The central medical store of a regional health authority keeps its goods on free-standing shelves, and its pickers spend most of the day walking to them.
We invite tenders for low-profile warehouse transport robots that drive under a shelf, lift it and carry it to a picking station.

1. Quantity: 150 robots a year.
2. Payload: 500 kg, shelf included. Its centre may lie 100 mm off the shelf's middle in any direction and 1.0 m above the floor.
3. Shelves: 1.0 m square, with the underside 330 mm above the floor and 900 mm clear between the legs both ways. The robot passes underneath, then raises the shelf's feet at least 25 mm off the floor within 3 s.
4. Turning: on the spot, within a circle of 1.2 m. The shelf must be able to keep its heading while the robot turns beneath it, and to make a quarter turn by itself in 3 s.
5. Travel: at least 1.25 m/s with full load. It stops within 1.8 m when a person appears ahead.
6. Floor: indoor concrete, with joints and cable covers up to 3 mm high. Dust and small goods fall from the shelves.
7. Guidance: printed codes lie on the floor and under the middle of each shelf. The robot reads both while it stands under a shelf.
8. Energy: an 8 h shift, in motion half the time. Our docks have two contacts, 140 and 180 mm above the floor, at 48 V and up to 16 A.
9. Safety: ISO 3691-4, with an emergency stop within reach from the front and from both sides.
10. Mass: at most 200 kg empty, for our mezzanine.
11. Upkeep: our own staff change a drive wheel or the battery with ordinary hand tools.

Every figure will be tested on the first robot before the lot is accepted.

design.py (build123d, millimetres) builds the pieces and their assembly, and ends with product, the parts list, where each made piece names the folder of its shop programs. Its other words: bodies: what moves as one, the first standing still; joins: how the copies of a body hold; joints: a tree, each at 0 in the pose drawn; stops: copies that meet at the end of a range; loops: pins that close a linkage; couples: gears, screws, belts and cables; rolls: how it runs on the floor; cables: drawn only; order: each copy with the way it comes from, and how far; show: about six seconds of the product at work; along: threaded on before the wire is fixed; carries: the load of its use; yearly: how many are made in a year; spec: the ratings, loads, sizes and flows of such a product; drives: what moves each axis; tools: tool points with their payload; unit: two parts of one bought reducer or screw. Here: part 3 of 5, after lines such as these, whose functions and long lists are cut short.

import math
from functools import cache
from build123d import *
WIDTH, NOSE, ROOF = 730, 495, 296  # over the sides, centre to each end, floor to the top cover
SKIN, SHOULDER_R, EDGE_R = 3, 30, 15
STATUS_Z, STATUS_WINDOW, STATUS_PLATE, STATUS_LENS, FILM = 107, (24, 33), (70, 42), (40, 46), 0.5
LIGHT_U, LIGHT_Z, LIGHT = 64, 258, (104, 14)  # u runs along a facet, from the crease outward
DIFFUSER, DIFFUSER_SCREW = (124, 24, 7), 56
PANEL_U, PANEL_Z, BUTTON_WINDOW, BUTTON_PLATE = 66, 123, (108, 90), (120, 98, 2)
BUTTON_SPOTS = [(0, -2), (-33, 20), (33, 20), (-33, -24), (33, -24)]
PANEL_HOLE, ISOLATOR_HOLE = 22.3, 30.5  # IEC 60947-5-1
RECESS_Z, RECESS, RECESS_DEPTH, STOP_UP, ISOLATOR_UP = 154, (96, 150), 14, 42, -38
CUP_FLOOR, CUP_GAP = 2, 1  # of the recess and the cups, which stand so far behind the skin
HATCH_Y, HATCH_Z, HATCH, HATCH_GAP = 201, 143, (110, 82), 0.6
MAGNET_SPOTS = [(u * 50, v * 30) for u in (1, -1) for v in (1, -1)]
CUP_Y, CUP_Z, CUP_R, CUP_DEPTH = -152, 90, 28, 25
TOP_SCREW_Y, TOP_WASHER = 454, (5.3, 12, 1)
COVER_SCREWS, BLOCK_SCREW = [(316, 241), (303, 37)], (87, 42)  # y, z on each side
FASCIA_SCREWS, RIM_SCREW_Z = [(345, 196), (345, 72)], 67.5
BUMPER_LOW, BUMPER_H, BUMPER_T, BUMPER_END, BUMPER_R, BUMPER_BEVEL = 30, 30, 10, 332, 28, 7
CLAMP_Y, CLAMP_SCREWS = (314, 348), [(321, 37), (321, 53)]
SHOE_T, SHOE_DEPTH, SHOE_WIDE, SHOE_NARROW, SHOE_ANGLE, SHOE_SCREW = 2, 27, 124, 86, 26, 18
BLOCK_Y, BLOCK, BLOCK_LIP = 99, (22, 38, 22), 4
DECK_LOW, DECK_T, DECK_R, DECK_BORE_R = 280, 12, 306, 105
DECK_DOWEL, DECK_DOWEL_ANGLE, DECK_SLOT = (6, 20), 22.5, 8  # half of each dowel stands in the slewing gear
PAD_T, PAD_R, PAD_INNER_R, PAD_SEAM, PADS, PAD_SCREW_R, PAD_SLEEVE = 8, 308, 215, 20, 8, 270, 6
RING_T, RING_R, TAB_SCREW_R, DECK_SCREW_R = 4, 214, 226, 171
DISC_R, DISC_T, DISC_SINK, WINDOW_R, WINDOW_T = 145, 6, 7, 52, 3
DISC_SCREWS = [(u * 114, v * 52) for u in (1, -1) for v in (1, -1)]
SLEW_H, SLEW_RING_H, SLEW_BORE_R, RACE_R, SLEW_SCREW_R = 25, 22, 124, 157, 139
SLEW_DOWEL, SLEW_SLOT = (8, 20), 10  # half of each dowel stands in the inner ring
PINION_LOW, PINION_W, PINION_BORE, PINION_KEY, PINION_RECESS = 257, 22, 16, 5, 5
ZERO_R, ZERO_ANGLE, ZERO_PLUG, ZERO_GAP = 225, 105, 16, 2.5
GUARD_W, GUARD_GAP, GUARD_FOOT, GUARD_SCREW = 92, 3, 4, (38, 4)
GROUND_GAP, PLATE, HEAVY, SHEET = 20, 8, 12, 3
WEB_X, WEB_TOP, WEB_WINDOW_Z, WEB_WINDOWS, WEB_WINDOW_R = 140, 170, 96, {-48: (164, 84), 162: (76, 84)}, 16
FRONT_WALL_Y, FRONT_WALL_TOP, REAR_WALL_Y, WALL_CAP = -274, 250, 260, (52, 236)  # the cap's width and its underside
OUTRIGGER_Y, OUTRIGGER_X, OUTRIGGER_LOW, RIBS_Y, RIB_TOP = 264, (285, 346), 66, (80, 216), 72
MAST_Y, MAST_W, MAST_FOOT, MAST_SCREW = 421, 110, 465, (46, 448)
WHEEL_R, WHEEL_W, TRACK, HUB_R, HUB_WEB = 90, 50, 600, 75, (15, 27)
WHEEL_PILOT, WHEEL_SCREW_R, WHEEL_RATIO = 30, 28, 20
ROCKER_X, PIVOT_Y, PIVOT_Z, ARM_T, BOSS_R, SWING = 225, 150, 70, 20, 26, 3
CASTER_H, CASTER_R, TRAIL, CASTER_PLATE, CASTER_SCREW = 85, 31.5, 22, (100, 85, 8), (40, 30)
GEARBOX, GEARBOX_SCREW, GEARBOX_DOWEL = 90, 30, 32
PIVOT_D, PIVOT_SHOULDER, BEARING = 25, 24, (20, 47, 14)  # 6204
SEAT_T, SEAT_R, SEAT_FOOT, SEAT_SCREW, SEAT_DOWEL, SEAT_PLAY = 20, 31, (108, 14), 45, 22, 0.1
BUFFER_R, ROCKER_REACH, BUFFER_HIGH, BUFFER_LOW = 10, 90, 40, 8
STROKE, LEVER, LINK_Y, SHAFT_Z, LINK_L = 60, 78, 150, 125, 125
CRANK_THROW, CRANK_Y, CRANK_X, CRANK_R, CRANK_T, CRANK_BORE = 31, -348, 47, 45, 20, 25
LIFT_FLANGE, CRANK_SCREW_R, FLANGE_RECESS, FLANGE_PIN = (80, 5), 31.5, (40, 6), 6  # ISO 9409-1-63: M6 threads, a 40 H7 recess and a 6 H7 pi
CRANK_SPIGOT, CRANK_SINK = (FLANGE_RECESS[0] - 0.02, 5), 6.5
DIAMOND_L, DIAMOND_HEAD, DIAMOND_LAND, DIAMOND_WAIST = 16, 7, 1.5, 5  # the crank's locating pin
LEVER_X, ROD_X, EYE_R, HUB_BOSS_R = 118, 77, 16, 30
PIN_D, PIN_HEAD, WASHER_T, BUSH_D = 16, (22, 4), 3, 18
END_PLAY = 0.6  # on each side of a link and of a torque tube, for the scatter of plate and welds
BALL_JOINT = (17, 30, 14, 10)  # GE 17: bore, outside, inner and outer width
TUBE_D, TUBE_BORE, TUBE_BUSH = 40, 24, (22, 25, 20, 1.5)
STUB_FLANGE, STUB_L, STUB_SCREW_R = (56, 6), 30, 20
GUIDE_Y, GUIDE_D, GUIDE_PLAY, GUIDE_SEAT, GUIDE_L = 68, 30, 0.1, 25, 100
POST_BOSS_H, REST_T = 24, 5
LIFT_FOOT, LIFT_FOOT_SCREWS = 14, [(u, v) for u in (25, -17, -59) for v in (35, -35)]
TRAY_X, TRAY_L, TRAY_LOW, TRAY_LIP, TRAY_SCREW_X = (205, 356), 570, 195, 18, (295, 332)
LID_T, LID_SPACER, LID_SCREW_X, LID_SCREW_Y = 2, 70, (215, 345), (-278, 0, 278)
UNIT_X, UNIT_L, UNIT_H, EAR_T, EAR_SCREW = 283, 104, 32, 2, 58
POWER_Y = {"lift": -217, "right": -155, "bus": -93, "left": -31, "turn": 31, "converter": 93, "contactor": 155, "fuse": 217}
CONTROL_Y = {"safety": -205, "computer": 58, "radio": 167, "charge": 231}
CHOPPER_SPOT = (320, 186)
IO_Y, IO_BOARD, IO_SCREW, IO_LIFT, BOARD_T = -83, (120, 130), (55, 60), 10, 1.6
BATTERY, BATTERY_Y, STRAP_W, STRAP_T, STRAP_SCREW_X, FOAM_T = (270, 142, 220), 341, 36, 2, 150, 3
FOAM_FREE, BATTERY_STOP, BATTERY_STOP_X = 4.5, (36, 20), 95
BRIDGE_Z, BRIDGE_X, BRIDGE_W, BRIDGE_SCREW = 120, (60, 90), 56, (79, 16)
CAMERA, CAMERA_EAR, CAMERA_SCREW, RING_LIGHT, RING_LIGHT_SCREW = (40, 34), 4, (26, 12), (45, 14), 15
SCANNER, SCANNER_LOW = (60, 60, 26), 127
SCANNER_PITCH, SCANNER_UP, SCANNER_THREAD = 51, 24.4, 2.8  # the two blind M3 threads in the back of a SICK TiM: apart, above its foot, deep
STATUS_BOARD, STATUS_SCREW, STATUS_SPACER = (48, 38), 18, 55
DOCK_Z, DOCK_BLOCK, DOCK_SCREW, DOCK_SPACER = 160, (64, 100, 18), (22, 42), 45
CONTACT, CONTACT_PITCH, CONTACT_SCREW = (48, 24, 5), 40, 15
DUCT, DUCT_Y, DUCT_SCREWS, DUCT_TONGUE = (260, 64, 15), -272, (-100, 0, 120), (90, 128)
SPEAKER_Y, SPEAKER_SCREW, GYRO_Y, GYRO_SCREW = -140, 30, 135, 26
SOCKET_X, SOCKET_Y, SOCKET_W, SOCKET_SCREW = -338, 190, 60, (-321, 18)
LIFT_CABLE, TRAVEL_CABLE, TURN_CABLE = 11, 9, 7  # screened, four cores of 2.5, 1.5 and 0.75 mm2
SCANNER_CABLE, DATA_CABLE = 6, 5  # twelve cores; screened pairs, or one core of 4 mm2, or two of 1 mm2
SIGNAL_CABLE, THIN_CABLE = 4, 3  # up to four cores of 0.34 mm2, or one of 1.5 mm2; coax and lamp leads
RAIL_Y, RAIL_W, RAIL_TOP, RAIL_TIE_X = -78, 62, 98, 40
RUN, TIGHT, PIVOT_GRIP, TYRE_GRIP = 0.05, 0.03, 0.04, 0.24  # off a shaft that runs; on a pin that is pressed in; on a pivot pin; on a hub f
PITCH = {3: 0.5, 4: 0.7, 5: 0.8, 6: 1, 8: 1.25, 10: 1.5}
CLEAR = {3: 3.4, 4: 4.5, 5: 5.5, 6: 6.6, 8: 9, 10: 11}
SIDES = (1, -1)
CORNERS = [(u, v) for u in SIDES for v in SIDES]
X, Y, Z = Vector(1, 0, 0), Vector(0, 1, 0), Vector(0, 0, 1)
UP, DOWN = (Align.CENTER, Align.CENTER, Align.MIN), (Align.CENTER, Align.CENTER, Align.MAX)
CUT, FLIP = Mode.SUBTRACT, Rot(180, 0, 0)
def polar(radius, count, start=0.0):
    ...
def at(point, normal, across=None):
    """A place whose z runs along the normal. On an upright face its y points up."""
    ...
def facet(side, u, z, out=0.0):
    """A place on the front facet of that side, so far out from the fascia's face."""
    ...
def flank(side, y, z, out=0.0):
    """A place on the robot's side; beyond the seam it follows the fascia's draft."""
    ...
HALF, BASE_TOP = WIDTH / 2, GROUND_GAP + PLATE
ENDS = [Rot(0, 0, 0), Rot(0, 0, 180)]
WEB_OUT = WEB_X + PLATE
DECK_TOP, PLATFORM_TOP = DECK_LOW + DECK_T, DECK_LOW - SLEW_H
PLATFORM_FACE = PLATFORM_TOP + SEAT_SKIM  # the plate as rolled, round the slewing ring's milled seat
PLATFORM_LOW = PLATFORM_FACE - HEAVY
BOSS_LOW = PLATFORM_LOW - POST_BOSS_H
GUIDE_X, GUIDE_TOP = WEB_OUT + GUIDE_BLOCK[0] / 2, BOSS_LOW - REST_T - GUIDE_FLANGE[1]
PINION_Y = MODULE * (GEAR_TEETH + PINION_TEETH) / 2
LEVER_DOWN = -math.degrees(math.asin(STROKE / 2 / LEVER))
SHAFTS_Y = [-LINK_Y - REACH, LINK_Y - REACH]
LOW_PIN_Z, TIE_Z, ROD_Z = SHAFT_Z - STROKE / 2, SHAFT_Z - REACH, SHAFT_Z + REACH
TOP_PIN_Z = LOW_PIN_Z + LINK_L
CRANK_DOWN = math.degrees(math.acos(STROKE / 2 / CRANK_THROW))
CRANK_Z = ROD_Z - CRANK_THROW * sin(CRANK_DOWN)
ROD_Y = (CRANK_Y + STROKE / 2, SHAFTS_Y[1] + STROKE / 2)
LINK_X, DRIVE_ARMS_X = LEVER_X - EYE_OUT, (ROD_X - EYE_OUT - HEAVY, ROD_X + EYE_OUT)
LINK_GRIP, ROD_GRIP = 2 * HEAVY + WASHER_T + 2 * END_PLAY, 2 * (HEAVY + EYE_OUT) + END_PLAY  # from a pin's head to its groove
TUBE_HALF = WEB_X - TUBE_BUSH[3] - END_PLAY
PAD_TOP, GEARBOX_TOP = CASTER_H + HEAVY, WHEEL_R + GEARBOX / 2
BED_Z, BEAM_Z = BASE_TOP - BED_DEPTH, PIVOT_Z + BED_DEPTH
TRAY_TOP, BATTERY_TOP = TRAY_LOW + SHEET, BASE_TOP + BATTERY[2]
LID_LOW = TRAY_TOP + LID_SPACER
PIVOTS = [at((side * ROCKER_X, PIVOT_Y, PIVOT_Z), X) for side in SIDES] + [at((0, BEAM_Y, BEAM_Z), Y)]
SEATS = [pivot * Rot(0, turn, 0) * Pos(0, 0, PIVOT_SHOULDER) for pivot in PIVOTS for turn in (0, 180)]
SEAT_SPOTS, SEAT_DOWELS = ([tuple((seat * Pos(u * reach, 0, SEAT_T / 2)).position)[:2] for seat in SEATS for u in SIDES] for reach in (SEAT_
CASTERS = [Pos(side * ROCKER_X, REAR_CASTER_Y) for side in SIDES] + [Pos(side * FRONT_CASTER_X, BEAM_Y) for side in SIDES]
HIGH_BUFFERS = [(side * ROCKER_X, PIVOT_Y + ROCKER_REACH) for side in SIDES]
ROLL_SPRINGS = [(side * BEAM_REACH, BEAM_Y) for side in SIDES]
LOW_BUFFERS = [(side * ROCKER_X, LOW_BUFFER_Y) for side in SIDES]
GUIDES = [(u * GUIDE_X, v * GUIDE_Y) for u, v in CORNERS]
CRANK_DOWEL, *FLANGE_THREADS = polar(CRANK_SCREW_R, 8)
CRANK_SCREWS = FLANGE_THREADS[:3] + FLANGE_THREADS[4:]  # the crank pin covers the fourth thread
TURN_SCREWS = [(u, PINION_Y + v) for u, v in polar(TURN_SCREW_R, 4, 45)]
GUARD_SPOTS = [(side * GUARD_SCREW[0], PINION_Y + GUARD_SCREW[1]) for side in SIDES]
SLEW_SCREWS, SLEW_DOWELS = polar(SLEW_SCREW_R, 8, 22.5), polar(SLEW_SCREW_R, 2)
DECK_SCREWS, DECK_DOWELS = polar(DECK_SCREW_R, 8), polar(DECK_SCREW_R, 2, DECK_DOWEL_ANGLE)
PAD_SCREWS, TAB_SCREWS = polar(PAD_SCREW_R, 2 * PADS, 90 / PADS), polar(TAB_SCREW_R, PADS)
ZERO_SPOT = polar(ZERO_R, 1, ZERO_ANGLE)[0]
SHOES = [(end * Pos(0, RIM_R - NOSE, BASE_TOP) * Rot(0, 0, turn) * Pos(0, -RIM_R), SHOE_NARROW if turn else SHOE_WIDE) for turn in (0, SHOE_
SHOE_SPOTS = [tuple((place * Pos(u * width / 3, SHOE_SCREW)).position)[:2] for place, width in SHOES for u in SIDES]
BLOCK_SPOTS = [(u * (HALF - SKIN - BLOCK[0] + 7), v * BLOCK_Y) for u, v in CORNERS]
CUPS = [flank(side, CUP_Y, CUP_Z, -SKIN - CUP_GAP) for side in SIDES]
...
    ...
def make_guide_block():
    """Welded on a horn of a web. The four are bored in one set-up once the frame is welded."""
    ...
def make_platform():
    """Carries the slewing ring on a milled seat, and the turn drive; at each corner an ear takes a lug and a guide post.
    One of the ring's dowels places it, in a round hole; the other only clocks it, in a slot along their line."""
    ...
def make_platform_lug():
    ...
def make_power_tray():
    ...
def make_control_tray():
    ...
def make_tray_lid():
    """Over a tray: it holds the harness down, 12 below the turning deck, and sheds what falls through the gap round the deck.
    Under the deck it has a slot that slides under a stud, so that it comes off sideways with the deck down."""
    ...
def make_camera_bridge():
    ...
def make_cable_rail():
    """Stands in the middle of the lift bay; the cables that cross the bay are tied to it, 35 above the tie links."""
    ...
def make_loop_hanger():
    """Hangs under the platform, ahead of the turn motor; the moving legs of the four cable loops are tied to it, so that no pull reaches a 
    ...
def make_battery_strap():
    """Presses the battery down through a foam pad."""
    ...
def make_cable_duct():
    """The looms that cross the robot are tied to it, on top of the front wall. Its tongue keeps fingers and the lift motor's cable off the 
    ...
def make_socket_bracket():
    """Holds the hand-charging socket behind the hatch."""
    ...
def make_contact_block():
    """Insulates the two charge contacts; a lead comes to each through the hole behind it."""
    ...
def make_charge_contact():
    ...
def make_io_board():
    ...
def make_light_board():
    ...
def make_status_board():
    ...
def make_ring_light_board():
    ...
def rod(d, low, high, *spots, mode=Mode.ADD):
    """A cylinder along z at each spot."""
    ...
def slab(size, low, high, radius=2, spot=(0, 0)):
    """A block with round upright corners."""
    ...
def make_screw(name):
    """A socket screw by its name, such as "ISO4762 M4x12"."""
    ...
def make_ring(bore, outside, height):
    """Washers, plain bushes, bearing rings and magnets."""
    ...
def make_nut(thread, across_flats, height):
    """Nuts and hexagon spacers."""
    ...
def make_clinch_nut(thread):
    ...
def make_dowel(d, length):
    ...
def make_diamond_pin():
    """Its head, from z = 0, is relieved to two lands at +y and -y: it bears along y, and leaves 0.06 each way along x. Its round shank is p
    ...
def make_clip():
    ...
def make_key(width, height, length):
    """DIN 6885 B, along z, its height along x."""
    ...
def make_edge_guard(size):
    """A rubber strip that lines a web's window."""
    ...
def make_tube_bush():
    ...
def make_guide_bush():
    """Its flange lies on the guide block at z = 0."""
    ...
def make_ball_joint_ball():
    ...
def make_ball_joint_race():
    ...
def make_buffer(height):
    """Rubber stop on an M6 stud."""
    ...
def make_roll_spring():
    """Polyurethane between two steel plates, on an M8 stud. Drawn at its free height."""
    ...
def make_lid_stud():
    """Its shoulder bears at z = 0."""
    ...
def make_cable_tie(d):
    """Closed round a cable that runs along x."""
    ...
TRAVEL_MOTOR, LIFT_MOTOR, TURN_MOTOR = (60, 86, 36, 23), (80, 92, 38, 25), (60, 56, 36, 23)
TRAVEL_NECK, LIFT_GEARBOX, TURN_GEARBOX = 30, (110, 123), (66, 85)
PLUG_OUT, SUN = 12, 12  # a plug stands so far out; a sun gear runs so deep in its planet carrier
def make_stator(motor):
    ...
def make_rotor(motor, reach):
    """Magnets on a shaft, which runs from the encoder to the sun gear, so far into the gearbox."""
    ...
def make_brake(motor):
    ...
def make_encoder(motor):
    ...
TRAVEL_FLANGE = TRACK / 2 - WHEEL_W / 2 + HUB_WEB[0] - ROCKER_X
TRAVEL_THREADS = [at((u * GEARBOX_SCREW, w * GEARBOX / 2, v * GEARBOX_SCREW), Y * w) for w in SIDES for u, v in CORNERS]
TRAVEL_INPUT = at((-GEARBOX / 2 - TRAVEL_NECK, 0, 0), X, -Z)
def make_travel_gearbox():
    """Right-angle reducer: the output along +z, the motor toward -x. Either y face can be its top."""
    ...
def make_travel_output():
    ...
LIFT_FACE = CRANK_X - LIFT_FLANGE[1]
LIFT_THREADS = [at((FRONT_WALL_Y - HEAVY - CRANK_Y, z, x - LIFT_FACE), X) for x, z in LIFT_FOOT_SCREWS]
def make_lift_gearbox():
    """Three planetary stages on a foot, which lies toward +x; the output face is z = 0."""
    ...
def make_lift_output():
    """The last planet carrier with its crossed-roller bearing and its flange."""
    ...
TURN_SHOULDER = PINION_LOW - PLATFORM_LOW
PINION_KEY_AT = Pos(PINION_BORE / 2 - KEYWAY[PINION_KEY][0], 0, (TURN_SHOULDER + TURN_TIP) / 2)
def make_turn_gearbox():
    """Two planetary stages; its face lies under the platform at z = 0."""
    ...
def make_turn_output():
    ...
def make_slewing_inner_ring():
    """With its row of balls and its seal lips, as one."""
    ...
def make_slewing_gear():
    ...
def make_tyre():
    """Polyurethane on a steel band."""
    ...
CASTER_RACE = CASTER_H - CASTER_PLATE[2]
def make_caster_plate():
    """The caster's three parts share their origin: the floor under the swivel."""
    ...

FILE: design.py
def make_caster_fork():
    with BuildPart() as fork:
        rod(62, CASTER_RACE - 11, CASTER_RACE - RUN)
        with BuildSketch(Plane.YZ):
            Polygon((-24, CASTER_RACE - 10), (TRAIL - 10, CASTER_R - 8), (TRAIL + 11, CASTER_R - 8), (28, CASTER_RACE - 10), align=None)
        extrude(amount=6, both=True)
        rod(20 + 2 * RUN, CASTER_RACE - 8, CASTER_RACE, mode=CUT)
        rod(30 + 2 * RUN, CASTER_RACE - 8 - RUN, CASTER_RACE - 5 + RUN, mode=CUT)
        hole(10 + 2 * RUN, 12, at((6, TRAIL, CASTER_R), X))
    return fork.part


def make_caster_wheels():
    with BuildPart() as wheels:
        with Locations(*[at((side * 6.2, TRAIL, CASTER_R), X * side) for side in SIDES]):
            Cylinder(CASTER_R, 22, align=UP)
        fillet(wheels.edges().filter_by(GeomType.CIRCLE), 3)
        with Locations(at((0, TRAIL, CASTER_R), X)):
            Cylinder(5, 60)
    return wheels.part


# ================================================================ bought: electrics
TERMINAL_TOP, MOTOR_PLUG = UNIT_H + 8, at((-UNIT_L / 2 - 14, 15, UNIT_H / 2), -X)  # where a cable leaves its mated plug: on a unit's top, and at a driver's inner end


def grid(pitch, *rows):
    """Plugs in rows from front to rear, each row along x."""
    return {name: (pitch[0] * (k - (len(row) - 1) / 2), pitch[1] * (n - (len(rows) - 1) / 2)) for n, row in enumerate(rows) for k, name in enumerate(row) if name}


# Each unit: its width, and the x and y of the plugs on its top.
DRIVER = (54, {"encoder": (-38, 0), "safety": (-16, 0), "bus in": (6, -12), "bus out": (6, 12), "supply": (34, 0)})
BUS_BLOCK = (54, grid((20, 28), (None, "converter", None, "right", "lift"), ("chopper", "minus", "plus", "left", "turn")))
CONVERTER = (54, {"plus": (12, 0), "minus": (-12, 0), "out": (-36, 0)})
CONTACTOR = (50, grid((26, 0), ("coil", "out", "tap", "in")))
FUSE = (50, grid((26, 0), ("in", "converter", "tap", "out")))
CHOPPER = (54, {"supply": (36, 0)})
SAFETY = (100, grid((20, 19),
                    ("front bumper", "travel release", "reset", "scanner", "front stop"),
                    ("right stop", "turn release", "lift brake", "left stop", "lift"),
                    ("raise", "lower", "coil", "right", "left"),
                    ("rear bumper", "down", "up", "turn", "left brake"),
                    ("pilot", "network", "supply", "turn brake", "right brake")))
COMPUTER = (140, {"supply": (-12, -52), "bus": (36, -52), "speaker": (12, -52), "gyro": (36, 30), "network": (0, 52), "battery": (36, 52)})
RADIO = (66, grid((22, 36), ("scanner", "safety", "supply", "computer", "upper camera"), ("right aerial", None, "left aerial", None, "lower camera")))
CHARGE_RELAY = (50, grid((20, 0), ("coil", "socket", "dock minus", "dock plus", "pack")))


def tray_unit(unit, fins=False):
    """A cased unit with two screw ears, and its plugs mated on top."""
    width, plugs = unit
    with BuildPart() as case:
        slab((2 * EAR_SCREW + 12, min(width, 40)), 0, EAR_T)
        slab((UNIT_L, width), 0, UNIT_H, 3)
        if fins:
            with Locations(*[(x, side * width / 2, EAR_T + 2) for x in range(-40, 41, 10) for side in SIDES]):
                Box(5, 10, UNIT_H, align=UP, mode=CUT)
        for spot in plugs.values():
            slab((14, 14), UNIT_H, TERMINAL_TOP, 1, spot)
        hole(CLEAR[4], EAR_T, *[(side * EAR_SCREW, 0, EAR_T) for side in SIDES])
    return case.part


def make_servo_driver():
    with BuildPart() as driver:
        add(tray_unit(DRIVER, fins=True))
        with Locations(MOTOR_PLUG):
            Box(16, 20, 16, align=DOWN)
    return driver.part


def make_bus_block():
    return tray_unit(BUS_BLOCK)


def make_converter():
    return tray_unit(CONVERTER, fins=True)


def make_contactor():
    return tray_unit(CONTACTOR)


def make_fuse_holder():
    return tray_unit(FUSE)


def make_brake_chopper():
    return tray_unit(CHOPPER, fins=True)


def make_charge_relay():
    return tray_unit(CHARGE_RELAY)


def make_safety_controller():
    return tray_unit(SAFETY)


def make_computer():
    return tray_unit(COMPUTER, fins=True)


def make_radio():
    return tray_unit(RADIO)


# The battery's plugs, on its two ends: side, y from its middle, z above its foot.
BATTERY_PLUGS = {"plus": (1, -33, 190), "minus": (1, -55, 190), "charge": (-1, -33, 190), "data": (-1, -55, 190)}


def make_battery():
    with BuildPart() as battery:
        Box(*BATTERY, align=UP)
        fillet(battery.edges().filter_by(Axis.Z) + battery.edges().group_by(Axis.Z)[-1], 5)
        with Locations(*[at((side * BATTERY[0] / 2, y, z), X * side) for side, y, z in BATTERY_PLUGS.values()]):
            Cylinder(8, 8, align=UP)
    return battery.part

def make_foam_pad():
    """Drawn at its free thickness; the strap squeezes it by a third."""
    with BuildPart() as pad:
        Box(BATTERY[0] - 20, STRAP_W, FOAM_FREE, align=DOWN)
    return pad.part


SCANNER_PLUGS = {name: at((-SCANNER[0] / 2 - 10, y, 11), -X) for name, y in (("safety", -14), ("network", -32))}
SCANNER_THREADS = [at((x, 0, z - SCANNER_LOW), Y) for x, z in SCANNER_SCREWS]


def make_scanner_housing():
    """Stands on z = 0 with its back at y = 0."""
    width, height, _ = SCANNER
    with BuildPart() as housing:
        with Locations((0, -width / 2)):
            Box(width, width, height, align=UP)
        fillet(housing.edges().filter_by(Axis.Z).group_by(Axis.Y)[0], 22)
        with Locations(*SCANNER_PLUGS.values()):
            Cylinder(6, 10, align=DOWN)
        hole(3, SCANNER_THREAD, *SCANNER_THREADS)
        hole(6, 0.5, at((0, -width, 38), -Y))  # its key, and a lamp on each side
        hole(2.5, 0.5, *[at((side * 6, -width, 44), -Y) for side in SIDES])
    return housing.part


def make_scanner_hood():
    width, low, height = SCANNER
    with BuildPart() as hood:
        with Locations((0, -width / 2, low)):
            Cone(width / 2 - 5, width / 2 - 2, height, align=UP)
    return hood.part


def make_camera():
    """Its back is z = 0; a plug for the network looks along -y, one for the ring light along +y."""
    size, height = CAMERA
    with BuildPart() as camera:
        slab((2 * CAMERA_SCREW[0] + 10, size), 0, CAMERA_EAR)
        slab((size, size), 0, height, 3)
        rod(24, height, height + 20)
        rod(18, height + 17, height + 20, mode=CUT)
        with Locations(*[at((0, side * size / 2, 15), Y * side) for side in SIDES]):
            Cylinder(5, 6, align=UP)
        hole(CLEAR[4], CAMERA_EAR, *[(u * CAMERA_SCREW[0], v * CAMERA_SCREW[1], CAMERA_EAR) for u, v in CORNERS])
        hole(3, 8, *[(u * RING_LIGHT_SCREW, v * RING_LIGHT_SCREW, height) for u, v in CORNERS])
    return camera.part


def make_speaker():
    """Faces down on z = 0."""
    with BuildPart() as speaker:
        slab((2 * SPEAKER_SCREW + 10,) * 2, 0, 3, 5)
        revolve(turned((0, 3), (31, 3), (18, 18), (22, 18), (22, 30), (0, 30)), Axis.Z)
        revolve(turned((0, 0), (28, 0), (8, 12), (0, 10)), Axis.Z, mode=CUT)
        hole(CLEAR[4], 3, *[(u * SPEAKER_SCREW, v * SPEAKER_SCREW, 3) for u, v in CORNERS])
    return speaker.part


def make_gyro():
    with BuildPart() as gyro:
        slab((2 * GYRO_SCREW + 10, 30), 0, 3)
        slab((40, 30), 0, 18)
        hole(CLEAR[4], 3, *[(side * GYRO_SCREW, 0, 3) for side in SIDES])
    return gyro.part


def make_aerial():
    with BuildPart() as aerial:
        slab((24, 80), -6, 0, 6)
    return aerial.part


SWITCH_L, BUTTON_L, STOP_L = 40, 30, 36


def make_push_button():
    """Panel parts bear on the panel's face at z = 0."""
    with BuildPart() as button:
        revolve(turned((0, -BUTTON_L), (11, -BUTTON_L), (11, 0), (13, 0), (13, 1), (12, 2), (9, 2), (9, 1), (8.5, 1), (8.5, 2), (0, 2.4)), Axis.Z)
    return button.part


def make_stop_switch():
    with BuildPart() as switch:
        revolve(turned((0, -STOP_L), (11, -STOP_L), (11, 0), (16, 0), (16, 6), (13, 10), (0, 10)), Axis.Z)
    return switch.part


def make_stop_mushroom():
    with BuildPart() as mushroom:
        rod(18, 10, 14)
        rod(34, 13, 25)
        fillet(mushroom.edges().group_by(Axis.Z)[-1], 4)
    return mushroom.part


def make_main_switch():
    with BuildPart() as switch:
        rod(30, -STOP_L, 0)
        slab((56, 56), 0, 3, 5)
        rod(36, 3, 7)
        slab((10, 44), 7, 14, 4)
    return switch.part


def make_charge_socket():
    with BuildPart() as socket:
        rod(22, -BUTTON_L, 0)
        rod(30, 0, 8)
        rod(18, 2, 8, mode=CUT)
        rod(3, -10, 2, *polar(5, 4), mode=CUT)
    return socket.part


# ================================================================ where the pieces sit
def sunk(places, depth):
    return [place * Pos(0, 0, -depth) for place in places]


def about(places, spots, z=0.0):
    return [place * Pos(x, y, z) for place in places for x, y in spots]


def mirrored(a, b):
    return [(u * a, v * b) for u, v in CORNERS]


def pair(x):
    return [(side * x, 0) for side in SIDES]


TRAVEL = [at((side * ROCKER_X, 0, WHEEL_R), X * side, Y) for side in SIDES]  # the robot's left is +x
TRAVEL_MOTORS = [place * TRAVEL_INPUT for place in TRAVEL]
WHEELS = [place * Pos(0, 0, TRAVEL_FLANGE - HUB_WEB[0]) for place in TRAVEL]
GEARBOX_PADS = [Pos(side * ROCKER_X, 0, GEARBOX_TOP) for side in SIDES]
LIFT_DRIVE = at((LIFT_FACE, CRANK_Y, CRANK_Z), X)
LIFT_MOTOR_AT = LIFT_DRIVE * Pos(0, 0, -LIFT_GEARBOX[1]) * Rot(0, 0, 90)
LIFT_OUTPUT = LIFT_DRIVE * Rot(0, 0, 180 + CRANK_DOWN)
CRANK = LIFT_OUTPUT * Pos(0, 0, CRANK_X - LIFT_FACE)
CRANK_PIN, BIG_END = CRANK * Pos(-CRANK_THROW, 0, CRANK_T), at((ROD_X, ROD_Y[0], ROD_Z), X)
TURN_DRIVE = Pos(0, PINION_Y, PLATFORM_LOW)
TURN_MOTOR_AT, TURN_OUTPUT = TURN_DRIVE * Pos(0, 0, -TURN_GEARBOX[1]) * Rot(0, 0, -90), TURN_DRIVE * Rot(0, 0, 90)
LINK_SPOTS = [(side, y) for y in (-LINK_Y, LINK_Y) for side in SIDES]  # front left, front right, rear left, rear right
TIE_Y = [y - STROKE / 2 for y in SHAFTS_Y]
PIN_X = LEVER_X + HEAVY
PINS = [  # 1 to 4 under the lift links, 5 to 8 at the tie links, 9 to 12 in the platform's lugs
    *[at((side * PIN_X, y, LOW_PIN_Z), X * -side) for side, y in LINK_SPOTS],
    *[at((side * PIN_X, y, TIE_Z), X * -side) for y in TIE_Y for side in SIDES],
    *[at((side * PIN_X, y, TOP_PIN_Z), X * -side) for side, y in LINK_SPOTS],
]
ROD_PIN = at((DRIVE_ARMS_X[0], ROD_Y[1], ROD_Z), X)
EYES = [*PINS, ROD_PIN]
EDGE_GUARDS = [(size, [at((x, y, WEB_WINDOW_Z), X) for x in (WEB_X, -WEB_OUT)]) for y, size in WEB_WINDOWS.items()]
STUBS = [at((side * WEB_OUT, y, SHAFT_Z), X * side) for y in SHAFTS_Y for side in SIDES]
LIMITS = [at((-PIN_X - PIN_HEAD[1] - 2, -LINK_Y, LOW_PIN_Z + rise), -X) for rise in (0, STROKE)]  # they sense a link pin's head
ZERO = at((*ZERO_SPOT, DECK_LOW - ZERO_GAP), -Z)
CAMERAS = [Pos(0, 0, BRIDGE_Z + SHEET), Pos(0, 0, BRIDGE_Z) * Rot(0, 180, 0)]
LIGHTS = [facet(side, LIGHT_U, LIGHT_Z, -SKIN) for side in SIDES]
LIGHT_BOARDS = sunk(LIGHTS, DIFFUSER[2] + BOARD_T)
BUTTON_PANEL = facet(-1, PANEL_U, PANEL_Z, -SKIN)
BUTTONS = about([BUTTON_PANEL], BUTTON_SPOTS)
LEGEND_T = 1
LEGEND, ISOLATOR = RECESS_AT * Pos(0, STOP_UP, -RECESS_DEPTH), RECESS_AT * Pos(0, ISOLATOR_UP, -RECESS_DEPTH)
STOPS = [LEGEND * Pos(0, 0, LEGEND_T), *sunk(CUPS, CUP_DEPTH)]
STANDS = [place * Pos(0, BASE_TOP - place.position.Z, -CUP_FLOOR) * Rot(-90, 0, 0) for place in (ISOLATOR, *STOPS[1:])]
HATCH_AT = flank(-1, HATCH_Y, HATCH_Z, -SKIN)
CLAMPS = [at((u * (HALF - SKIN), v * CLAMP_SCREWS[0][0], BUMPER_LOW + BUMPER_H / 2), X * u, Y * v) for u, v in CORNERS]
MAST_FACE = MAST_Y + SHEET
SCANNER_AT = Pos(0, -MAST_FACE, SCANNER_LOW)
STATUS, DOCK = at((0, -MAST_FACE, STATUS_Z), -Y), at((0, MAST_FACE, DOCK_Z), Y)
CHOPPER_AT = Pos(*CHOPPER_SPOT, BASE_TOP) * Rot(0, 0, 90)
SOCKET = at((SOCKET_X, SOCKET_Y, HATCH_Z), -X)
AERIALS = [ENDS[1] * facet(-side, PANEL_U, 215, -SKIN) for side in SIDES]
DRIVERS = ("lift", "right", "left", "turn")
IO_TOP = TRAY_LOW + IO_LIFT + BOARD_T

# Screws by their use: the standard's name, and the place under each head.
# Those that bear on the skin or on a plastic have a locking patch and are only nipped up; all others are set with medium threadlocker.
SCREWS = {
    "Seat screw": ("ISO4762 M8x22", level(SEAT_SPOTS[:8], BED_Z + SEAT_FOOT[1]) + level(SEAT_SPOTS[8:], BASE_TOP + SEAT_FOOT[1])),
    "Caster screw": ("ISO4762 M8x20", [place * FLIP for place in about(CASTERS, mirrored(*CASTER_SCREW), CASTER_RACE)]),
    "Gearbox screw": ("ISO4762 M10x25", about(GEARBOX_PADS, mirrored(GEARBOX_SCREW, GEARBOX_SCREW), HEAVY)),
    "Wheel screw": ("ISO4762 M8x25", about(WHEELS, polar(WHEEL_SCREW_R, 6), HUB_WEB[1])),
    "Lift drive screw": ("ISO4762 M10x30", [at((x, FRONT_WALL_Y, CRANK_Z + z), Y) for x, z in LIFT_FOOT_SCREWS]),
    "Crank screw": ("ISO4762 M6x25", about([CRANK], CRANK_SCREWS, CRANK_T - CRANK_SINK)),
    "Stub screw": ("ISO10642 M5x12", about(STUBS, polar(STUB_SCREW_R, 4, 45), STUB_FLANGE[1])),
    "Turn drive screw": ("ISO10642 M6x25", level(TURN_SCREWS, PLATFORM_FACE)),
    "Pinion screw": ("ISO7380 M5x12", [Pos(0, PINION_Y, PINION_LOW + PINION_W - PINION_RECESS + 1.2)]),
    "Guard screw": ("ISO4762 M4x12", level(GUARD_SPOTS, PLATFORM_FACE + GUARD_FOOT)),
    "Slewing screw": ("ISO4762 M8x25", level(SLEW_SCREWS, PLATFORM_TOP + SLEW_RING_H - 9)),
    "Deck screw": ("ISO4762 M6x20", level(DECK_SCREWS, DECK_TOP - 3)),
    "Tab screw": ("ISO7380 M4x12", level(TAB_SCREWS, DECK_TOP + RING_T)),
    "Pad screw": ("ISO7380 M4x12", level(PAD_SCREWS, DECK_TOP + PAD_T / 2)),
    "Disc screw": ("ISO7380 M4x10", level(DISC_SCREWS, DECK_TOP - DISC_SINK + DISC_T)),
    "Bridge screw": ("ISO4762 M5x10", level(BRIDGE_SPOTS + RAIL_SPOTS, BASE_TOP + SHEET)),
    "Hanger screw": ("ISO4762 M4x12", [place * FLIP for place in level(HANGER_SPOTS, PLATFORM_LOW - SHEET)]),
    "Camera screw": ("ISO4762 M4x16", about(CAMERAS[:1], mirrored(*CAMERA_SCREW), CAMERA_EAR)),
    "Ring light screw": ("ISO7380 M3x8", about(CAMERAS, mirrored(RING_LIGHT_SCREW, RING_LIGHT_SCREW), CAMERA[1] + BOARD_T)),
    "Floor unit screw": ("ISO4762 M4x10", level(SPEAKER_SPOTS + GYRO_SPOTS, BASE_TOP + 3) + level(CHOPPER_SPOTS, BASE_TOP + EAR_T)),
    "Mast screw": ("ISO4762 M6x10", level(MAST_SPOTS, BASE_TOP + SHEET)),
    "Scanner screw": ("ISO7380 M3x5", [at((x, -MAST_Y, z), Y) for x, z in SCANNER_SCREWS]),
    "Status screw": ("ISO7380 M3x8", about([STATUS * FLIP], pair(STATUS_SCREW), SHEET) + about([STATUS], pair(STATUS_SCREW), STATUS_SPACER + BOARD_T)),
    "Dock spacer screw": ("ISO7380 M4x10", about([DOCK * FLIP], DOCK_SPOTS, SHEET)),
    "Contact block screw": ("ISO4762 M4x20", about([DOCK], DOCK_SPOTS, DOCK_SPACER + DOCK_BLOCK[2] - 6)),
    "Contact screw": ("ISO10642 M4x16", about([DOCK], CONTACT_SPOTS, DOCK_SPACER + DOCK_BLOCK[2] + CONTACT[2])),
    "Strap screw": ("ISO4762 M5x10", level(STRAP_SPOTS, BASE_TOP + STRAP_T)),
    "Duct screw": ("ISO7380 M5x10", level(DUCT_SPOTS, FRONT_WALL_TOP + STRAP_T)),
    "Socket bracket screw": ("ISO4762 M5x10", level(SOCKET_SPOTS, BASE_TOP + SHEET)),
    "Tray screw": ("ISO7380 M4x10", [Pos(side * x, y, TRAY_TOP) for side in SIDES for x, y in TRAY_SPOTS]),
    "Unit screw": ("ISO4762 M4x8", level(POWER_SPOTS + CONTROL_SPOTS, TRAY_TOP + EAR_T)),
    "Lid spacer screw": ("ISO7380 M4x10", [place * FLIP for place in about(ENDS, LID_SPOTS, TRAY_LOW)]),
    "Lid screw": ("ISO7380 M4x10", about(ENDS, LID_SCREWS, LID_LOW + LID_T)),
    "Board screw": ("ISO7380 M3x8", level(IO_SPOTS, IO_TOP)),
    "Light screw": ("ISO7380 M3x8", about([place * FLIP for place in LIGHT_BOARDS], pair(DIFFUSER_SCREW))),
    "Shoe screw": ("ISO7380 M4x8", level(SHOE_SPOTS, BASE_TOP + SHOE_T)),
    "Block screw": ("ISO4762 M6x30", level(BLOCK_SPOTS, BASE_TOP + BLOCK[2])),
    "Clamp screw": ("ISO7380 M4x20", [flank(u, v * y, z, BUMPER_T + 2.5 - SKIN) for u, v in CORNERS for y, z in CLAMP_SCREWS]),
    "Fascia screw": ("ISO7380 M5x10", [flank(u, v * y, z) for u, v in CORNERS for y, z in FASCIA_SCREWS]),
    "Rim screw": ("ISO7380 M4x10", [end * facet(side, PANEL_U, RIM_SCREW_Z) for end in ENDS for side in SIDES]),
    "Cover screw": ("ISO7380 M5x10", [flank(u, v * y, z) for u, v in CORNERS for y, z in COVER_SCREWS]),
    "Skirt screw": ("ISO7380 M5x12", [flank(u, v * BLOCK_SCREW[0], BLOCK_SCREW[1]) for u, v in CORNERS]),
    "Top screw": ("ISO7380 M5x10", [Pos(0, side * TOP_SCREW_Y, ROOF + TOP_WASHER[2]) for side in SIDES]),
}
BRIGHT_SCREWS = ("Top screw", "Clamp screw", "Disc screw", "Contact screw")
# The screws that go into sheet have a clinch nut behind it: its thread, and the thickness of what the screw holds.
CLINCHED = {"Unit": (4, EAR_T), "Clamp": (4, BUMPER_T + 2.5), "Rim": (4, SKIN), "Fascia": (5, SKIN), "Cover": (5, SKIN), "Top": (5, SKIN + TOP_WASHER[2])}
NUTS = {use: [place * FLIP for place in sunk(SCREWS[f"{use} screw"][1], held + SHEET)] for use, (_, held) in CLINCHED.items()}
TIE_NAMES = {SIGNAL_CABLE: "Signal cable tie", DATA_CABLE: "Data cable tie", TURN_CABLE: "Turn cable tie", TRAVEL_CABLE: "Travel cable tie", LIFT_CABLE: "Lift cable tie"}
TIED = {d: [(host, place) for host, ties in TIES.items() for size, place in ties if size == d] for d in TIE_NAMES}


def placed(piece, places):
    return [place * piece for place in places]


def screws(use):
    return placed(make_screw(SCREWS[use][0]), SCREWS[use][1])


def clinch_nuts(use):
    return placed(make_clinch_nut(CLINCHED[use][0]), NUTS[use])


def cable_ties(d):
    return placed(make_cable_tie(d), [place for _, place in TIED[d]])


if __name__ == "__main__":
    assembly = Compound(children=[
        make_top_cover(),  # Top cover-1
        make_front_fascia(),  # Front fascia-1
        ENDS[1] * make_rear_fascia(),  # Rear fascia-1
        HATCH_AT * make_hatch(),  # Hatch-1
        HATCH_AT * Pos(0, 0, -SHEET) * make_hatch_frame(),  # Hatch frame-1
        *placed(make_ring(0, 6, SHEET), about([HATCH_AT], MAGNET_SPOTS, -SHEET)),  # Magnet
        BUTTON_PANEL * Pos(0, 0, -BUTTON_PLATE[2]) * make_button_plate(),  # Button plate-1
        *placed(make_push_button(), BUTTONS),  # Push button
        RECESS_AT * make_switch_recess(),  # Switch recess-1
        *placed(make_stop_cup(), CUPS),  # Stop cup
        LEGEND * make_ring(PANEL_HOLE, 56, LEGEND_T),  # Stop legend-1
        *placed(make_stop_switch(), STOPS),  # Stop switch
        *placed(make_stop_mushroom(), STOPS),  # Stop mushroom
        *placed(make_nut(22, 26, 4), sunk(BUTTONS, BUTTON_PLATE[2] + 4) + sunk([LEGEND, *STOPS[1:]], CUP_FLOOR + SHEET + 4) + sunk([SOCKET], SHEET + 4)),  # Panel nut
        ISOLATOR * make_main_switch(),  # Main switch-1
        ISOLATOR * Pos(0, 0, -CUP_FLOOR - SHEET - 5) * make_nut(30, 36, 5),  # Main switch nut-1
        *placed(make_diffuser(), LIGHTS),  # Diffuser
        *placed(make_light_board(), LIGHT_BOARDS),  # Light board
        Pos(0, -NOSE, STATUS_Z) * make_status_plate(),  # Status plate-1
        Pos(0, SKIN + FILM - NOSE, STATUS_Z) * make_status_lens(),  # Status lens-1
        *placed(make_bumper(), [end * Pos(0, 0, BUMPER_LOW) for end in ENDS]),  # Bumper
        *placed(make_bumper_clamp(), CLAMPS),  # Bumper clamp
        *placed(make_middle_shoe(), [place for place, _ in SHOES[:2]]),  # Middle shoe
        *placed(make_corner_shoe(), [place for place, _ in SHOES[2:]]),  # Corner shoe
        *placed(make_skin_block(), [Pos(u * (HALF - SKIN), v * BLOCK_Y, BASE_TOP) * ENDS[u < 0] for u, v in CORNERS]),  # Skin block
        *placed(make_sill_trim(), [end * Pos(HALF, 0) for end in ENDS]),  # Sill trim
        Pos(0, 0, DECK_LOW) * make_deck(),  # Deck-1
        Pos(*ZERO_SPOT, DECK_LOW) * make_zero_plug(),  # Zero plug-1
        Pos(0, 0, DECK_TOP) * make_deck_ring(),  # Deck ring-1
        *placed(make_pad(), [Pos(0, 0, DECK_TOP) * Rot(0, 0, (k + 0.5) * 360 / PADS) for k in range(PADS)]),  # Pad
        *placed(make_ring(4.3, PAD_SLEEVE, PAD_T / 2), level(PAD_SCREWS, DECK_TOP)),  # Pad sleeve
        Pos(0, 0, DECK_TOP - DISC_SINK) * make_centre_disc(),  # Centre disc-1
        Pos(0, 0, DECK_TOP - DISC_SINK - WINDOW_T) * make_camera_window(),  # Camera window-1
        *placed(make_dowel(*DECK_DOWEL), level(DECK_DOWELS, DECK_LOW - DECK_DOWEL[1] / 2)),  # Deck dowel
        Pos(0, 0, PLATFORM_TOP) * make_slewing_inner_ring(),  # Slewing inner ring-1
        Pos(0, 0, PLATFORM_TOP) * make_slewing_gear(),  # Slewing gear-1
        *placed(make_dowel(*SLEW_DOWEL), level(SLEW_DOWELS, PLATFORM_TOP - SLEW_DOWEL[1] / 2) + about(GEARBOX_PADS, pair(GEARBOX_DOWEL), -10)),  # Dowel
        TURN_OUTPUT * Pos(0, 0, TURN_SHOULDER) * make_pinion(),  # Pinion-1
        TURN_OUTPUT * PINION_KEY_AT * make_key(PINION_KEY, PINION_KEY, 14),  # Pinion key-1
        Pos(0, PINION_Y, PINION_LOW + PINION_W - PINION_RECESS) * make_ring(5.3, 20, 1.2),  # Pinion washer-1
        Pos(0, 0, PLATFORM_FACE) * make_pinion_guard(),  # Pinion guard-1
        TURN_DRIVE * make_turn_gearbox(),  # Turn gearbox-1
        TURN_OUTPUT * make_turn_output(),  # Turn output-1
        TURN_MOTOR_AT * make_stator(TURN_MOTOR),  # Turn stator-1
        TURN_MOTOR_AT * make_rotor(TURN_MOTOR, TURN_GEARBOX[1] - 50 + SUN),  # Turn rotor-1
        TURN_MOTOR_AT * make_brake(TURN_MOTOR),  # Turn brake-1
        TURN_MOTOR_AT * make_encoder(TURN_MOTOR),  # Turn encoder-1
        make_base_plate(),  # Base plate-1
        *placed(make_web(), [Pos(WEB_X, 0, 0), Pos(-WEB_OUT, 0, 0)]),  # Web
        *placed(make_edge_guard(EDGE_GUARDS[0][0]), EDGE_GUARDS[0][1]),  # Long edge guard
        *placed(make_edge_guard(EDGE_GUARDS[1][0]), EDGE_GUARDS[1][1]),  # Short edge guard
        Pos(0, FRONT_WALL_Y, 0) * make_front_wall(),  # Front wall-1
        Pos(0, FRONT_WALL_Y, WALL_CAP[1]) * make_wall_cap(),  # Wall cap-1
        Pos(0, REAR_WALL_Y, 0) * make_rear_wall(),  # Rear wall-1
        *placed(make_outrigger(), [Pos(0, v * OUTRIGGER_Y, 0) * ENDS[u < 0] for u, v in CORNERS]),  # Outrigger
        *placed(make_rib(), [Pos(0, y, 0) * end for end in ENDS for y in RIBS_Y]),  # Rib
        *placed(make_battery_stop(), [Pos(side * BATTERY_STOP_X, BATTERY_Y + BATTERY[1] / 2 + 0.5, BASE_TOP) for side in SIDES]),  # Battery stop
        *placed(make_rim(), ENDS),  # Rim
        *placed(make_corner_post(), ENDS),  # Corner post
        *placed(make_mirrored_corner_post(), ENDS),  # Mirrored corner post
        STANDS[0] * make_switch_stand(),  # Switch stand-1
        *placed(make_stop_stand(), STANDS[1:]),  # Stop stand
        *placed(make_mast(), ENDS),  # Mast
        *placed(make_buffer(BUFFER_HIGH), level(HIGH_BUFFERS, BASE_TOP)),  # High buffer
        *placed(make_buffer(BUFFER_LOW), level(LOW_BUFFERS, BASE_TOP)),  # Low buffer
        *placed(make_roll_spring(), level(ROLL_SPRINGS, BASE_TOP)),  # Roll spring
        *placed(make_rocker_arm(), PIVOTS[:2]),  # Rocker arm
        PIVOTS[2] * make_caster_beam(),  # Caster beam-1
        *placed(make_gearbox_pad(), GEARBOX_PADS),  # Gearbox pad
        *placed(make_caster_pad(), sunk(CASTERS, -CASTER_H)),  # Caster pad
        *placed(make_pivot_pin(), PIVOTS),  # Pivot pin
        *placed(make_bearing_seat(), SEATS),  # Bearing seat
        *placed(make_dowel(6, 16), level(SEAT_DOWELS, GROUND_GAP)),  # Seat dowel

        *placed(make_ring(BEARING[0], 28.6, BEARING[2]), SEATS),  # Bearing inner ring
        *placed(make_ring(28.7, BEARING[1], BEARING[2]), SEATS),  # Bearing outer ring
        *placed(make_caster_plate(), CASTERS),  # Caster plate
        *placed(make_caster_fork(), CASTERS),  # Caster fork
        *placed(make_caster_wheels(), CASTERS),  # Caster wheels
        *placed(make_travel_gearbox(), TRAVEL),  # Travel gearbox
        *placed(make_travel_output(), TRAVEL),  # Travel output
        *placed(make_stator(TRAVEL_MOTOR), TRAVEL_MOTORS),  # Travel stator
        *placed(make_rotor(TRAVEL_MOTOR, TRAVEL_NECK + GEARBOX / 2 - 23), TRAVEL_MOTORS),  # Travel rotor
        *placed(make_brake(TRAVEL_MOTOR), TRAVEL_MOTORS),  # Travel brake
        *placed(make_encoder(TRAVEL_MOTOR), TRAVEL_MOTORS),  # Travel encoder
        *placed(make_wheel_hub(), WHEELS),  # Wheel hub
        *placed(make_tyre(), WHEELS),  # Tyre
        LIFT_DRIVE * make_lift_gearbox(),  # Lift gearbox-1
        LIFT_OUTPUT * make_lift_output(),  # Lift output-1
        LIFT_MOTOR_AT * make_stator(LIFT_MOTOR),  # Lift stator-1
        LIFT_MOTOR_AT * make_rotor(LIFT_MOTOR, LIFT_GEARBOX[1] - 60 + SUN),  # Lift rotor-1
        LIFT_MOTOR_AT * make_brake(LIFT_MOTOR),  # Lift brake-1
        LIFT_MOTOR_AT * make_encoder(LIFT_MOTOR),  # Lift encoder-1
        CRANK * make_crank(),  # Crank-1
        CRANK * Pos(*CRANK_DOWEL, 1 - DIAMOND_HEAD) * make_diamond_pin(),  # Crank dowel-1
        CRANK_PIN * make_crank_pin(),  # Crank pin-1
        BIG_END * make_ball_joint_ball(),  # Spherical bearing ball-1
        BIG_END * make_ball_joint_race(),  # Spherical bearing race-1
        at((ROD_X, ROD_Y[1], ROD_Z), X, -Y) * make_connecting_rod(),  # Connecting rod-1
        *placed(make_torque_tube(), [at((0, y, SHAFT_Z), X) for y in SHAFTS_Y]),  # Torque tube
        *placed(make_bell_crank(), [at((x, y, SHAFT_Z), X) * Rot(0, 0, LEVER_DOWN) for y in SHAFTS_Y for x in (LEVER_X, -PIN_X)]),  # Bell crank
        *placed(make_drive_arm(), [at((x, SHAFTS_Y[1], SHAFT_Z), X) * Rot(0, 0, LEVER_DOWN) for x in DRIVE_ARMS_X]),  # Drive arm
        *placed(make_tube_bush(), sunk(STUBS, WEB_OUT - TUBE_HALF)),  # Tube bush
        *placed(make_stub_shaft(), STUBS),  # Stub shaft
        *placed(make_lift_link(), [at((side * LINK_X, y, LOW_PIN_Z), X, Z) for side, y in LINK_SPOTS]),  # Lift link
        *placed(make_tie_link(), [at((side * LINK_X, TIE_Y[0], TIE_Z), X) for side in SIDES]),  # Tie link
        *placed(make_link_pin(), PINS),  # Link pin
        ROD_PIN * make_rod_pin(),  # Rod pin-1
        *placed(make_ring(17, 30, WASHER_T), sunk(EYES, -HEAVY) + sunk([ROD_PIN], -LINK_GRIP)),  # Link washer
        *placed(make_ring(PIN_D, BUSH_D + TIGHT, HEAVY), sunk(EYES, -HEAVY - WASHER_T - END_PLAY)),  # Link bush
        *placed(make_clip(), sunk(PINS, -LINK_GRIP - 0.1) + sunk([ROD_PIN], -ROD_GRIP - 0.1) + sunk([BIG_END], -BALL_JOINT[2] / 2 - 0.2)),  # Clip
        *placed(make_guide_block(), level(GUIDES, GUIDE_TOP)),  # Guide block
        *placed(make_guide_bush(), level(GUIDES, GUIDE_TOP)),  # Guide bush
        *placed(make_guide_post(), level(GUIDES, BOSS_LOW)),  # Guide post
        *placed(make_post_boss(), level(GUIDES, BOSS_LOW)),  # Post boss
        *placed(make_ring(GUIDE_D + 1, TUBE_D, REST_T), level(GUIDES, BOSS_LOW - REST_T)),  # Rest ring
        Pos(0, 0, PLATFORM_LOW) * make_platform(),  # Platform-1
        *placed(make_platform_lug(), [at((LEVER_X if side > 0 else -PIN_X, y, TOP_PIN_Z), X) for side, y in LINK_SPOTS]),  # Platform lug
        *placed(make_ring(0, 12, SWITCH_L), [*LIMITS, ZERO]),  # Proximity switch
        *placed(make_nut(12, 17, 4), [at((-WEB_OUT, -LINK_Y, LOW_PIN_Z + rise), -X) for rise in (0, STROKE)] + [Pos(*ZERO_SPOT, z) for z in (PLATFORM_FACE, PLATFORM_LOW - 4)]),  # Switch nut
        Pos(0, 0, BASE_TOP) * make_camera_bridge(),  # Camera bridge-1
        *placed(make_camera(), CAMERAS),  # Camera
        *placed(make_nut(4, 7, 3.2), about(CAMERAS[1:], mirrored(*CAMERA_SCREW), CAMERA_EAR)),  # Camera nut
        *placed(make_ring_light_board(), sunk(CAMERAS, -CAMERA[1])),  # Ring light board
        Pos(0, SPEAKER_Y, BASE_TOP) * make_speaker(),  # Speaker-1
        Pos(0, GYRO_Y, BASE_TOP) * make_gyro(),  # Inertial sensor-1
        SCANNER_AT * make_scanner_housing(),  # Scanner housing-1
        SCANNER_AT * make_scanner_hood(),  # Scanner hood-1
        *placed(make_nut(3, 5.5, STATUS_SPACER), about([STATUS], pair(STATUS_SCREW))),  # Status spacer
        STATUS * Pos(0, 0, STATUS_SPACER) * make_status_board(),  # Status board-1
        *placed(make_nut(4, 7, DOCK_SPACER), about([DOCK], DOCK_SPOTS)),  # Dock spacer
        DOCK * Pos(0, 0, DOCK_SPACER) * make_contact_block(),  # Contact block-1
        *placed(make_charge_contact(), about([DOCK], [(0, side * CONTACT_PITCH / 2) for side in SIDES], DOCK_SPACER + DOCK_BLOCK[2])),  # Charge contact
        Pos(SOCKET_X, SOCKET_Y, BASE_TOP) * make_socket_bracket(),  # Socket bracket-1
        SOCKET * make_charge_socket(),  # Charge socket-1
        Pos(0, BATTERY_Y, BASE_TOP) * make_battery(),  # Battery-1
        Pos(0, BATTERY_Y, BATTERY_TOP + FOAM_T) * make_foam_pad(),  # Foam pad-1
        Pos(0, BATTERY_Y, BASE_TOP) * make_battery_strap(),  # Battery strap-1
        Pos(0, DUCT_Y, FRONT_WALL_TOP) * make_cable_duct(),  # Cable duct-1
        Pos(0, RAIL_Y, BASE_TOP) * make_cable_rail(),  # Cable rail-1
        make_loop_hanger(),  # Loop hanger-1
        *cable_ties(SIGNAL_CABLE),  # Signal cable tie
        *cable_ties(DATA_CABLE),  # Data cable tie
        *cable_ties(TURN_CABLE),  # Turn cable tie
        *cable_ties(TRAVEL_CABLE),  # Travel cable tie
        *cable_ties(LIFT_CABLE),  # Lift cable tie
        make_power_tray(),  # Power tray-1
        make_control_tray(),  # Control tray-1
        *placed(make_servo_driver(), [Pos(UNIT_X, POWER_Y[axis], TRAY_TOP) for axis in DRIVERS]),  # Servo driver
        Pos(UNIT_X, POWER_Y["bus"], TRAY_TOP) * make_bus_block(),  # Bus block-1
        Pos(UNIT_X, POWER_Y["converter"], TRAY_TOP) * make_converter(),  # Converter-1
        Pos(UNIT_X, POWER_Y["contactor"], TRAY_TOP) * make_contactor(),  # Contactor-1
        Pos(UNIT_X, POWER_Y["fuse"], TRAY_TOP) * make_fuse_holder(),  # Fuse holder-1
        CHOPPER_AT * make_brake_chopper(),  # Brake chopper-1
        Pos(-UNIT_X, CONTROL_Y["charge"], TRAY_TOP) * make_charge_relay(),  # Charge relay-1
        Pos(-UNIT_X, CONTROL_Y["safety"], TRAY_TOP) * make_safety_controller(),  # Safety controller-1
        Pos(-UNIT_X, CONTROL_Y["computer"], TRAY_TOP) * make_computer(),  # Computer-1
        Pos(-UNIT_X, CONTROL_Y["radio"], TRAY_TOP) * make_radio(),  # Radio-1
        *placed(make_ring(3, 4.2, IO_LIFT), level(IO_SPOTS, TRAY_LOW)),  # Standoff
        Pos(-UNIT_X, IO_Y, IO_TOP - BOARD_T) * make_io_board(),  # IO board-1
        *placed(make_nut(4, 7, LID_SPACER), about(ENDS, LID_SPOTS, TRAY_TOP)),  # Lid spacer
        *placed(make_tray_lid(), sunk(ENDS, -LID_LOW)),  # Tray lid
        *placed(make_lid_stud(), about(ENDS, [LID_STUD_SPOT], LID_LOW)),  # Lid stud
        *placed(make_aerial(), AERIALS),  # Aerial
        *clinch_nuts("Unit"),  # Unit nut
        *clinch_nuts("Clamp"),  # Clamp nut
        *clinch_nuts("Rim"),  # Rim nut
        *clinch_nuts("Fascia"),  # Fascia nut
        *clinch_nuts("Cover"),  # Cover nut
        *clinch_nuts("Top"),  # Top nut
        *screws("Seat screw"),  # Seat screw
        *screws("Caster screw"),  # Caster screw
        *screws("Gearbox screw"),  # Gearbox screw
        *screws("Wheel screw"),  # Wheel screw
        *screws("Lift drive screw"),  # Lift drive screw
        *screws("Crank screw"),  # Crank screw
        *screws("Stub screw"),  # Stub screw
        *screws("Turn drive screw"),  # Turn drive screw
        *screws("Pinion screw"),  # Pinion screw
        *screws("Guard screw"),  # Guard screw
        *screws("Slewing screw"),  # Slewing screw
        *screws("Deck screw"),  # Deck screw
        *screws("Tab screw"),  # Tab screw
        *screws("Pad screw"),  # Pad screw
        *screws("Disc screw"),  # Disc screw
        *screws("Bridge screw"),  # Bridge screw
        *screws("Hanger screw"),  # Hanger screw
        *screws("Camera screw"),  # Camera screw
        *screws("Ring light screw"),  # Ring light screw
        *screws("Floor unit screw"),  # Floor unit screw
        *screws("Mast screw"),  # Mast screw
        *screws("Scanner screw"),  # Scanner screw
        *screws("Status screw"),  # Status screw
        *screws("Dock spacer screw"),  # Dock spacer screw
        *screws("Contact block screw"),  # Contact block screw
        *screws("Contact screw"),  # Contact screw
        *screws("Strap screw"),  # Strap screw
        *screws("Duct screw"),  # Duct screw
        *screws("Socket bracket screw"),  # Socket bracket screw
        *screws("Tray screw"),  # Tray screw
        *screws("Unit screw"),  # Unit screw
        *screws("Lid spacer screw"),  # Lid spacer screw
        *screws("Lid screw"),  # Lid screw
        *screws("Board screw"),  # Board screw
        *screws("Light screw"),  # Light screw
        *screws("Shoe screw"),  # Shoe screw
        *screws("Block screw"),  # Block screw
        *screws("Clamp screw"),  # Clamp screw
        *screws("Fascia screw"),  # Fascia screw
        *screws("Rim screw"),  # Rim screw
        *screws("Cover screw"),  # Cover screw
        *screws("Skirt screw"),  # Skirt screw
        *placed(make_ring(*TOP_WASHER), [Pos(0, side * TOP_SCREW_Y, ROOF) for side in SIDES]),  # Top washer
        *screws("Top screw"),  # Top screw
    ])


# ================================================================ the product
def some(piece, *numbers):
    return [f"{piece}-{k}" for k in numbers]


def span(piece, first, last=None):
    """Copies first to last, or 1 to first."""
    return some(piece, *range(first if last else 1, (last or first) + 1))


def every(use):
    return span(use, len(SCREWS[use][1]))


def share(piece, count, k):
    """The k-th lot of so many copies."""
    return span(piece, count * (k - 1) + 1, count * k)


def point(place):
    return [round(v, 4) for v in (place.position if isinstance(place, Location) else Vector(place))]


def axis_of(place):
    return point(place.z_axis.direction)


def threads(d, depth, places, male=False, pitch=None):
    return [{"male": male, "d": d, "pitch": pitch or PITCH[d], "from": point(place), "to": point(place * Pos(0, 0, -depth))} for place in places]


def made(name, material, finish, **more):
    return {name: {"folder": name.lower().replace(" ", "_"), "material": material, "finish": finish, **more}}


def bought(name, what, material=None, finish=None, grams=None, **more):
    facts = {"bought": what, "material": material, "finish": finish, "grams": grams, **more}
    return {name: {word: fact for word, fact in facts.items() if fact}}


def gearmotor(name, what, grams, gearbox_threads, output_threads=()):
    gearbox, output, stator, rotor, brake, encoder = grams
    return {**bought(f"{name} gearbox", what, "aluminium", "aluminium", gearbox, threads=gearbox_threads),
            **bought(f"{name} output", what, "steel", "steel", output, threads=output_threads),
            **bought(f"{name} stator", what, "steel", "black paint", stator), **bought(f"{name} rotor", what, "steel", "steel", rotor),
            **bought(f"{name} brake", what, "steel", "dark grey paint", brake), **bought(f"{name} encoder", what, "plastic", "#b0241c plastic", encoder)}


def gearmotor_case(name, k=1):
    return [f"{name} {part}-{k}" for part in ("gearbox", "stator", "brake", "encoder")]


def gearmotor_whole(name, k=1):
    return gearmotor_case(name, k) + [f"{name} output-{k}", f"{name} rotor-{k}"]


S235, S355, SHEET_ALU, PLATE_ALU, ALLOY = "mild steel S235", "structural steel S355", "aluminium 5052-H32", "aluminium 6061-T6", "alloy steel 42CrMo4"
BLUE, BLACK, FRAME_BLACK, ARM_GREY = "#1560d4 paint", "#101012 paint", "#1c1c1e paint", "#5a5e63 paint"
SLEWING = "four-point slewing ring, 314 ball circle, outer gear module 2.5 with 150 teeth, sealed"
CASTER = "twin-wheel swivel caster 63 mm, 300 kg, plate 100 x 85 with holes 80 x 60"
STOP = "emergency stop switch 22 mm, two normally closed contacts, 24 V 2 A"
LASER_SCANNER = "safety laser scanner SICK TiM-S, 270 degrees, switched protective and warning fields, Ethernet, 24 V 4 W"
M22 = dict(male=True, pitch=1)

PIECES = {
    **made("Top cover", SHEET_ALU, BLUE), **made("Front fascia", "ABS", BLACK), **made("Rear fascia", "ABS", BLACK),
    **made("Hatch", S235, BLUE), **made("Hatch frame", SHEET_ALU, "aluminium"), **made("Button plate", SHEET_ALU, "#23409c paint"),
    **made("Switch recess", "PA12", BLACK), **made("Stop cup", "PA12", BLUE), **made("Diffuser", "acrylic", "white plastic"),
    **made("Status plate", "PET", "#23409c plastic"), **made("Status lens", "PET", "clear"), **made("Bumper clamp", "acetal (POM)", "black plastic"),
    **made("Middle shoe", "stainless steel 304", "stainless steel"), **made("Corner shoe", "stainless steel 304", "stainless steel"),
    **made("Skin block", PLATE_ALU, "aluminium"), **made("Deck", PLATE_ALU, "#3c3c3e paint"), **made("Deck ring", SHEET_ALU, "aluminium"),
    **made("Pad", "rubber NBR", "#2c2c2c rubber"), **made("Centre disc", "acrylic", "#d6dbd8 plastic"), **made("Camera window", "acrylic", "#2f9a68 clear"),
    **made("Pinion", "case-hardening steel 16MnCr5", "blackened steel"), **made("Pinion guard", "PA12", "white plastic"), **made("Zero plug", S235, "blackened steel"),
    **{name: piece for part in ("Base plate", "Web", "Front wall", "Wall cap", "Rear wall", "Outrigger", "Rib", "Guide block", "Battery stop", "Rim", "Corner post",
                                 "Mirrored corner post", "Switch stand", "Stop stand", "Mast")
       for name, piece in made(part, S235, FRAME_BLACK).items()},
    **{name: piece for part in ("Rocker arm", "Caster beam", "Gearbox pad", "Caster pad", "Torque tube", "Bell crank", "Drive arm", "Platform", "Platform lug", "Post boss")
       for name, piece in made(part, S355, ARM_GREY).items()},
    **{name: piece for part in ("Lift link", "Tie link", "Connecting rod") for name, piece in made(part, S355, "blackened steel").items()},
    **{name: piece for part in ("Pivot pin", "Link pin", "Rod pin", "Crank pin", "Stub shaft") for name, piece in made(part, ALLOY, "blackened steel").items()},
    **made("Bearing seat", PLATE_ALU, "aluminium"), **made("Wheel hub", PLATE_ALU, "aluminium"), **made("Crank", "steel C45", "blackened steel"),
    **made("Guide post", "hardened shaft steel", "steel"),
    **{name: piece for part in ("Power tray", "Control tray", "Camera bridge", "Battery strap", "Cable duct", "Socket bracket", "Cable rail", "Loop hanger")
       for name, piece in made(part, SHEET_ALU, "aluminium").items()},
    **made("Tray lid", "PC", "clear"), **made("Contact block", "acetal (POM)", "black plastic"), **made("Charge contact", "copper", "nickel"),
    **made("IO board", "FR4", "green plastic"), **made("Ring light board", "FR4", "green plastic"),
    **made("Light board", "FR4", "white plastic"), **made("Status board", "FR4", "black plastic"),
    **gearmotor("Travel", "servo gearmotor 48 V 400 W 1.27 N m with encoder, 24 V brake and 20:1 right-angle planetary reducer, 8 kN radial", (2700, 1300, 1000, 300, 450, 100),
                threads(10, 18, TRAVEL_THREADS), threads(8, 17, level(polar(WHEEL_SCREW_R, 6), TRAVEL_FLANGE))),
    **gearmotor("Lift", "servo gearmotor 48 V 750 W 2.39 N m with absolute encoder, 24 V brake and 150:1 planetary reducer with output flange ISO 9409-1-63 in a crossed-roller bearing, "
                "20 kN radial, 450 N m tilting (900 peak)", (4300, 2500, 1900, 600, 750, 150), threads(10, 20, LIFT_THREADS), threads(6, 14, level(FLANGE_THREADS, LIFT_FLANGE[1]))),
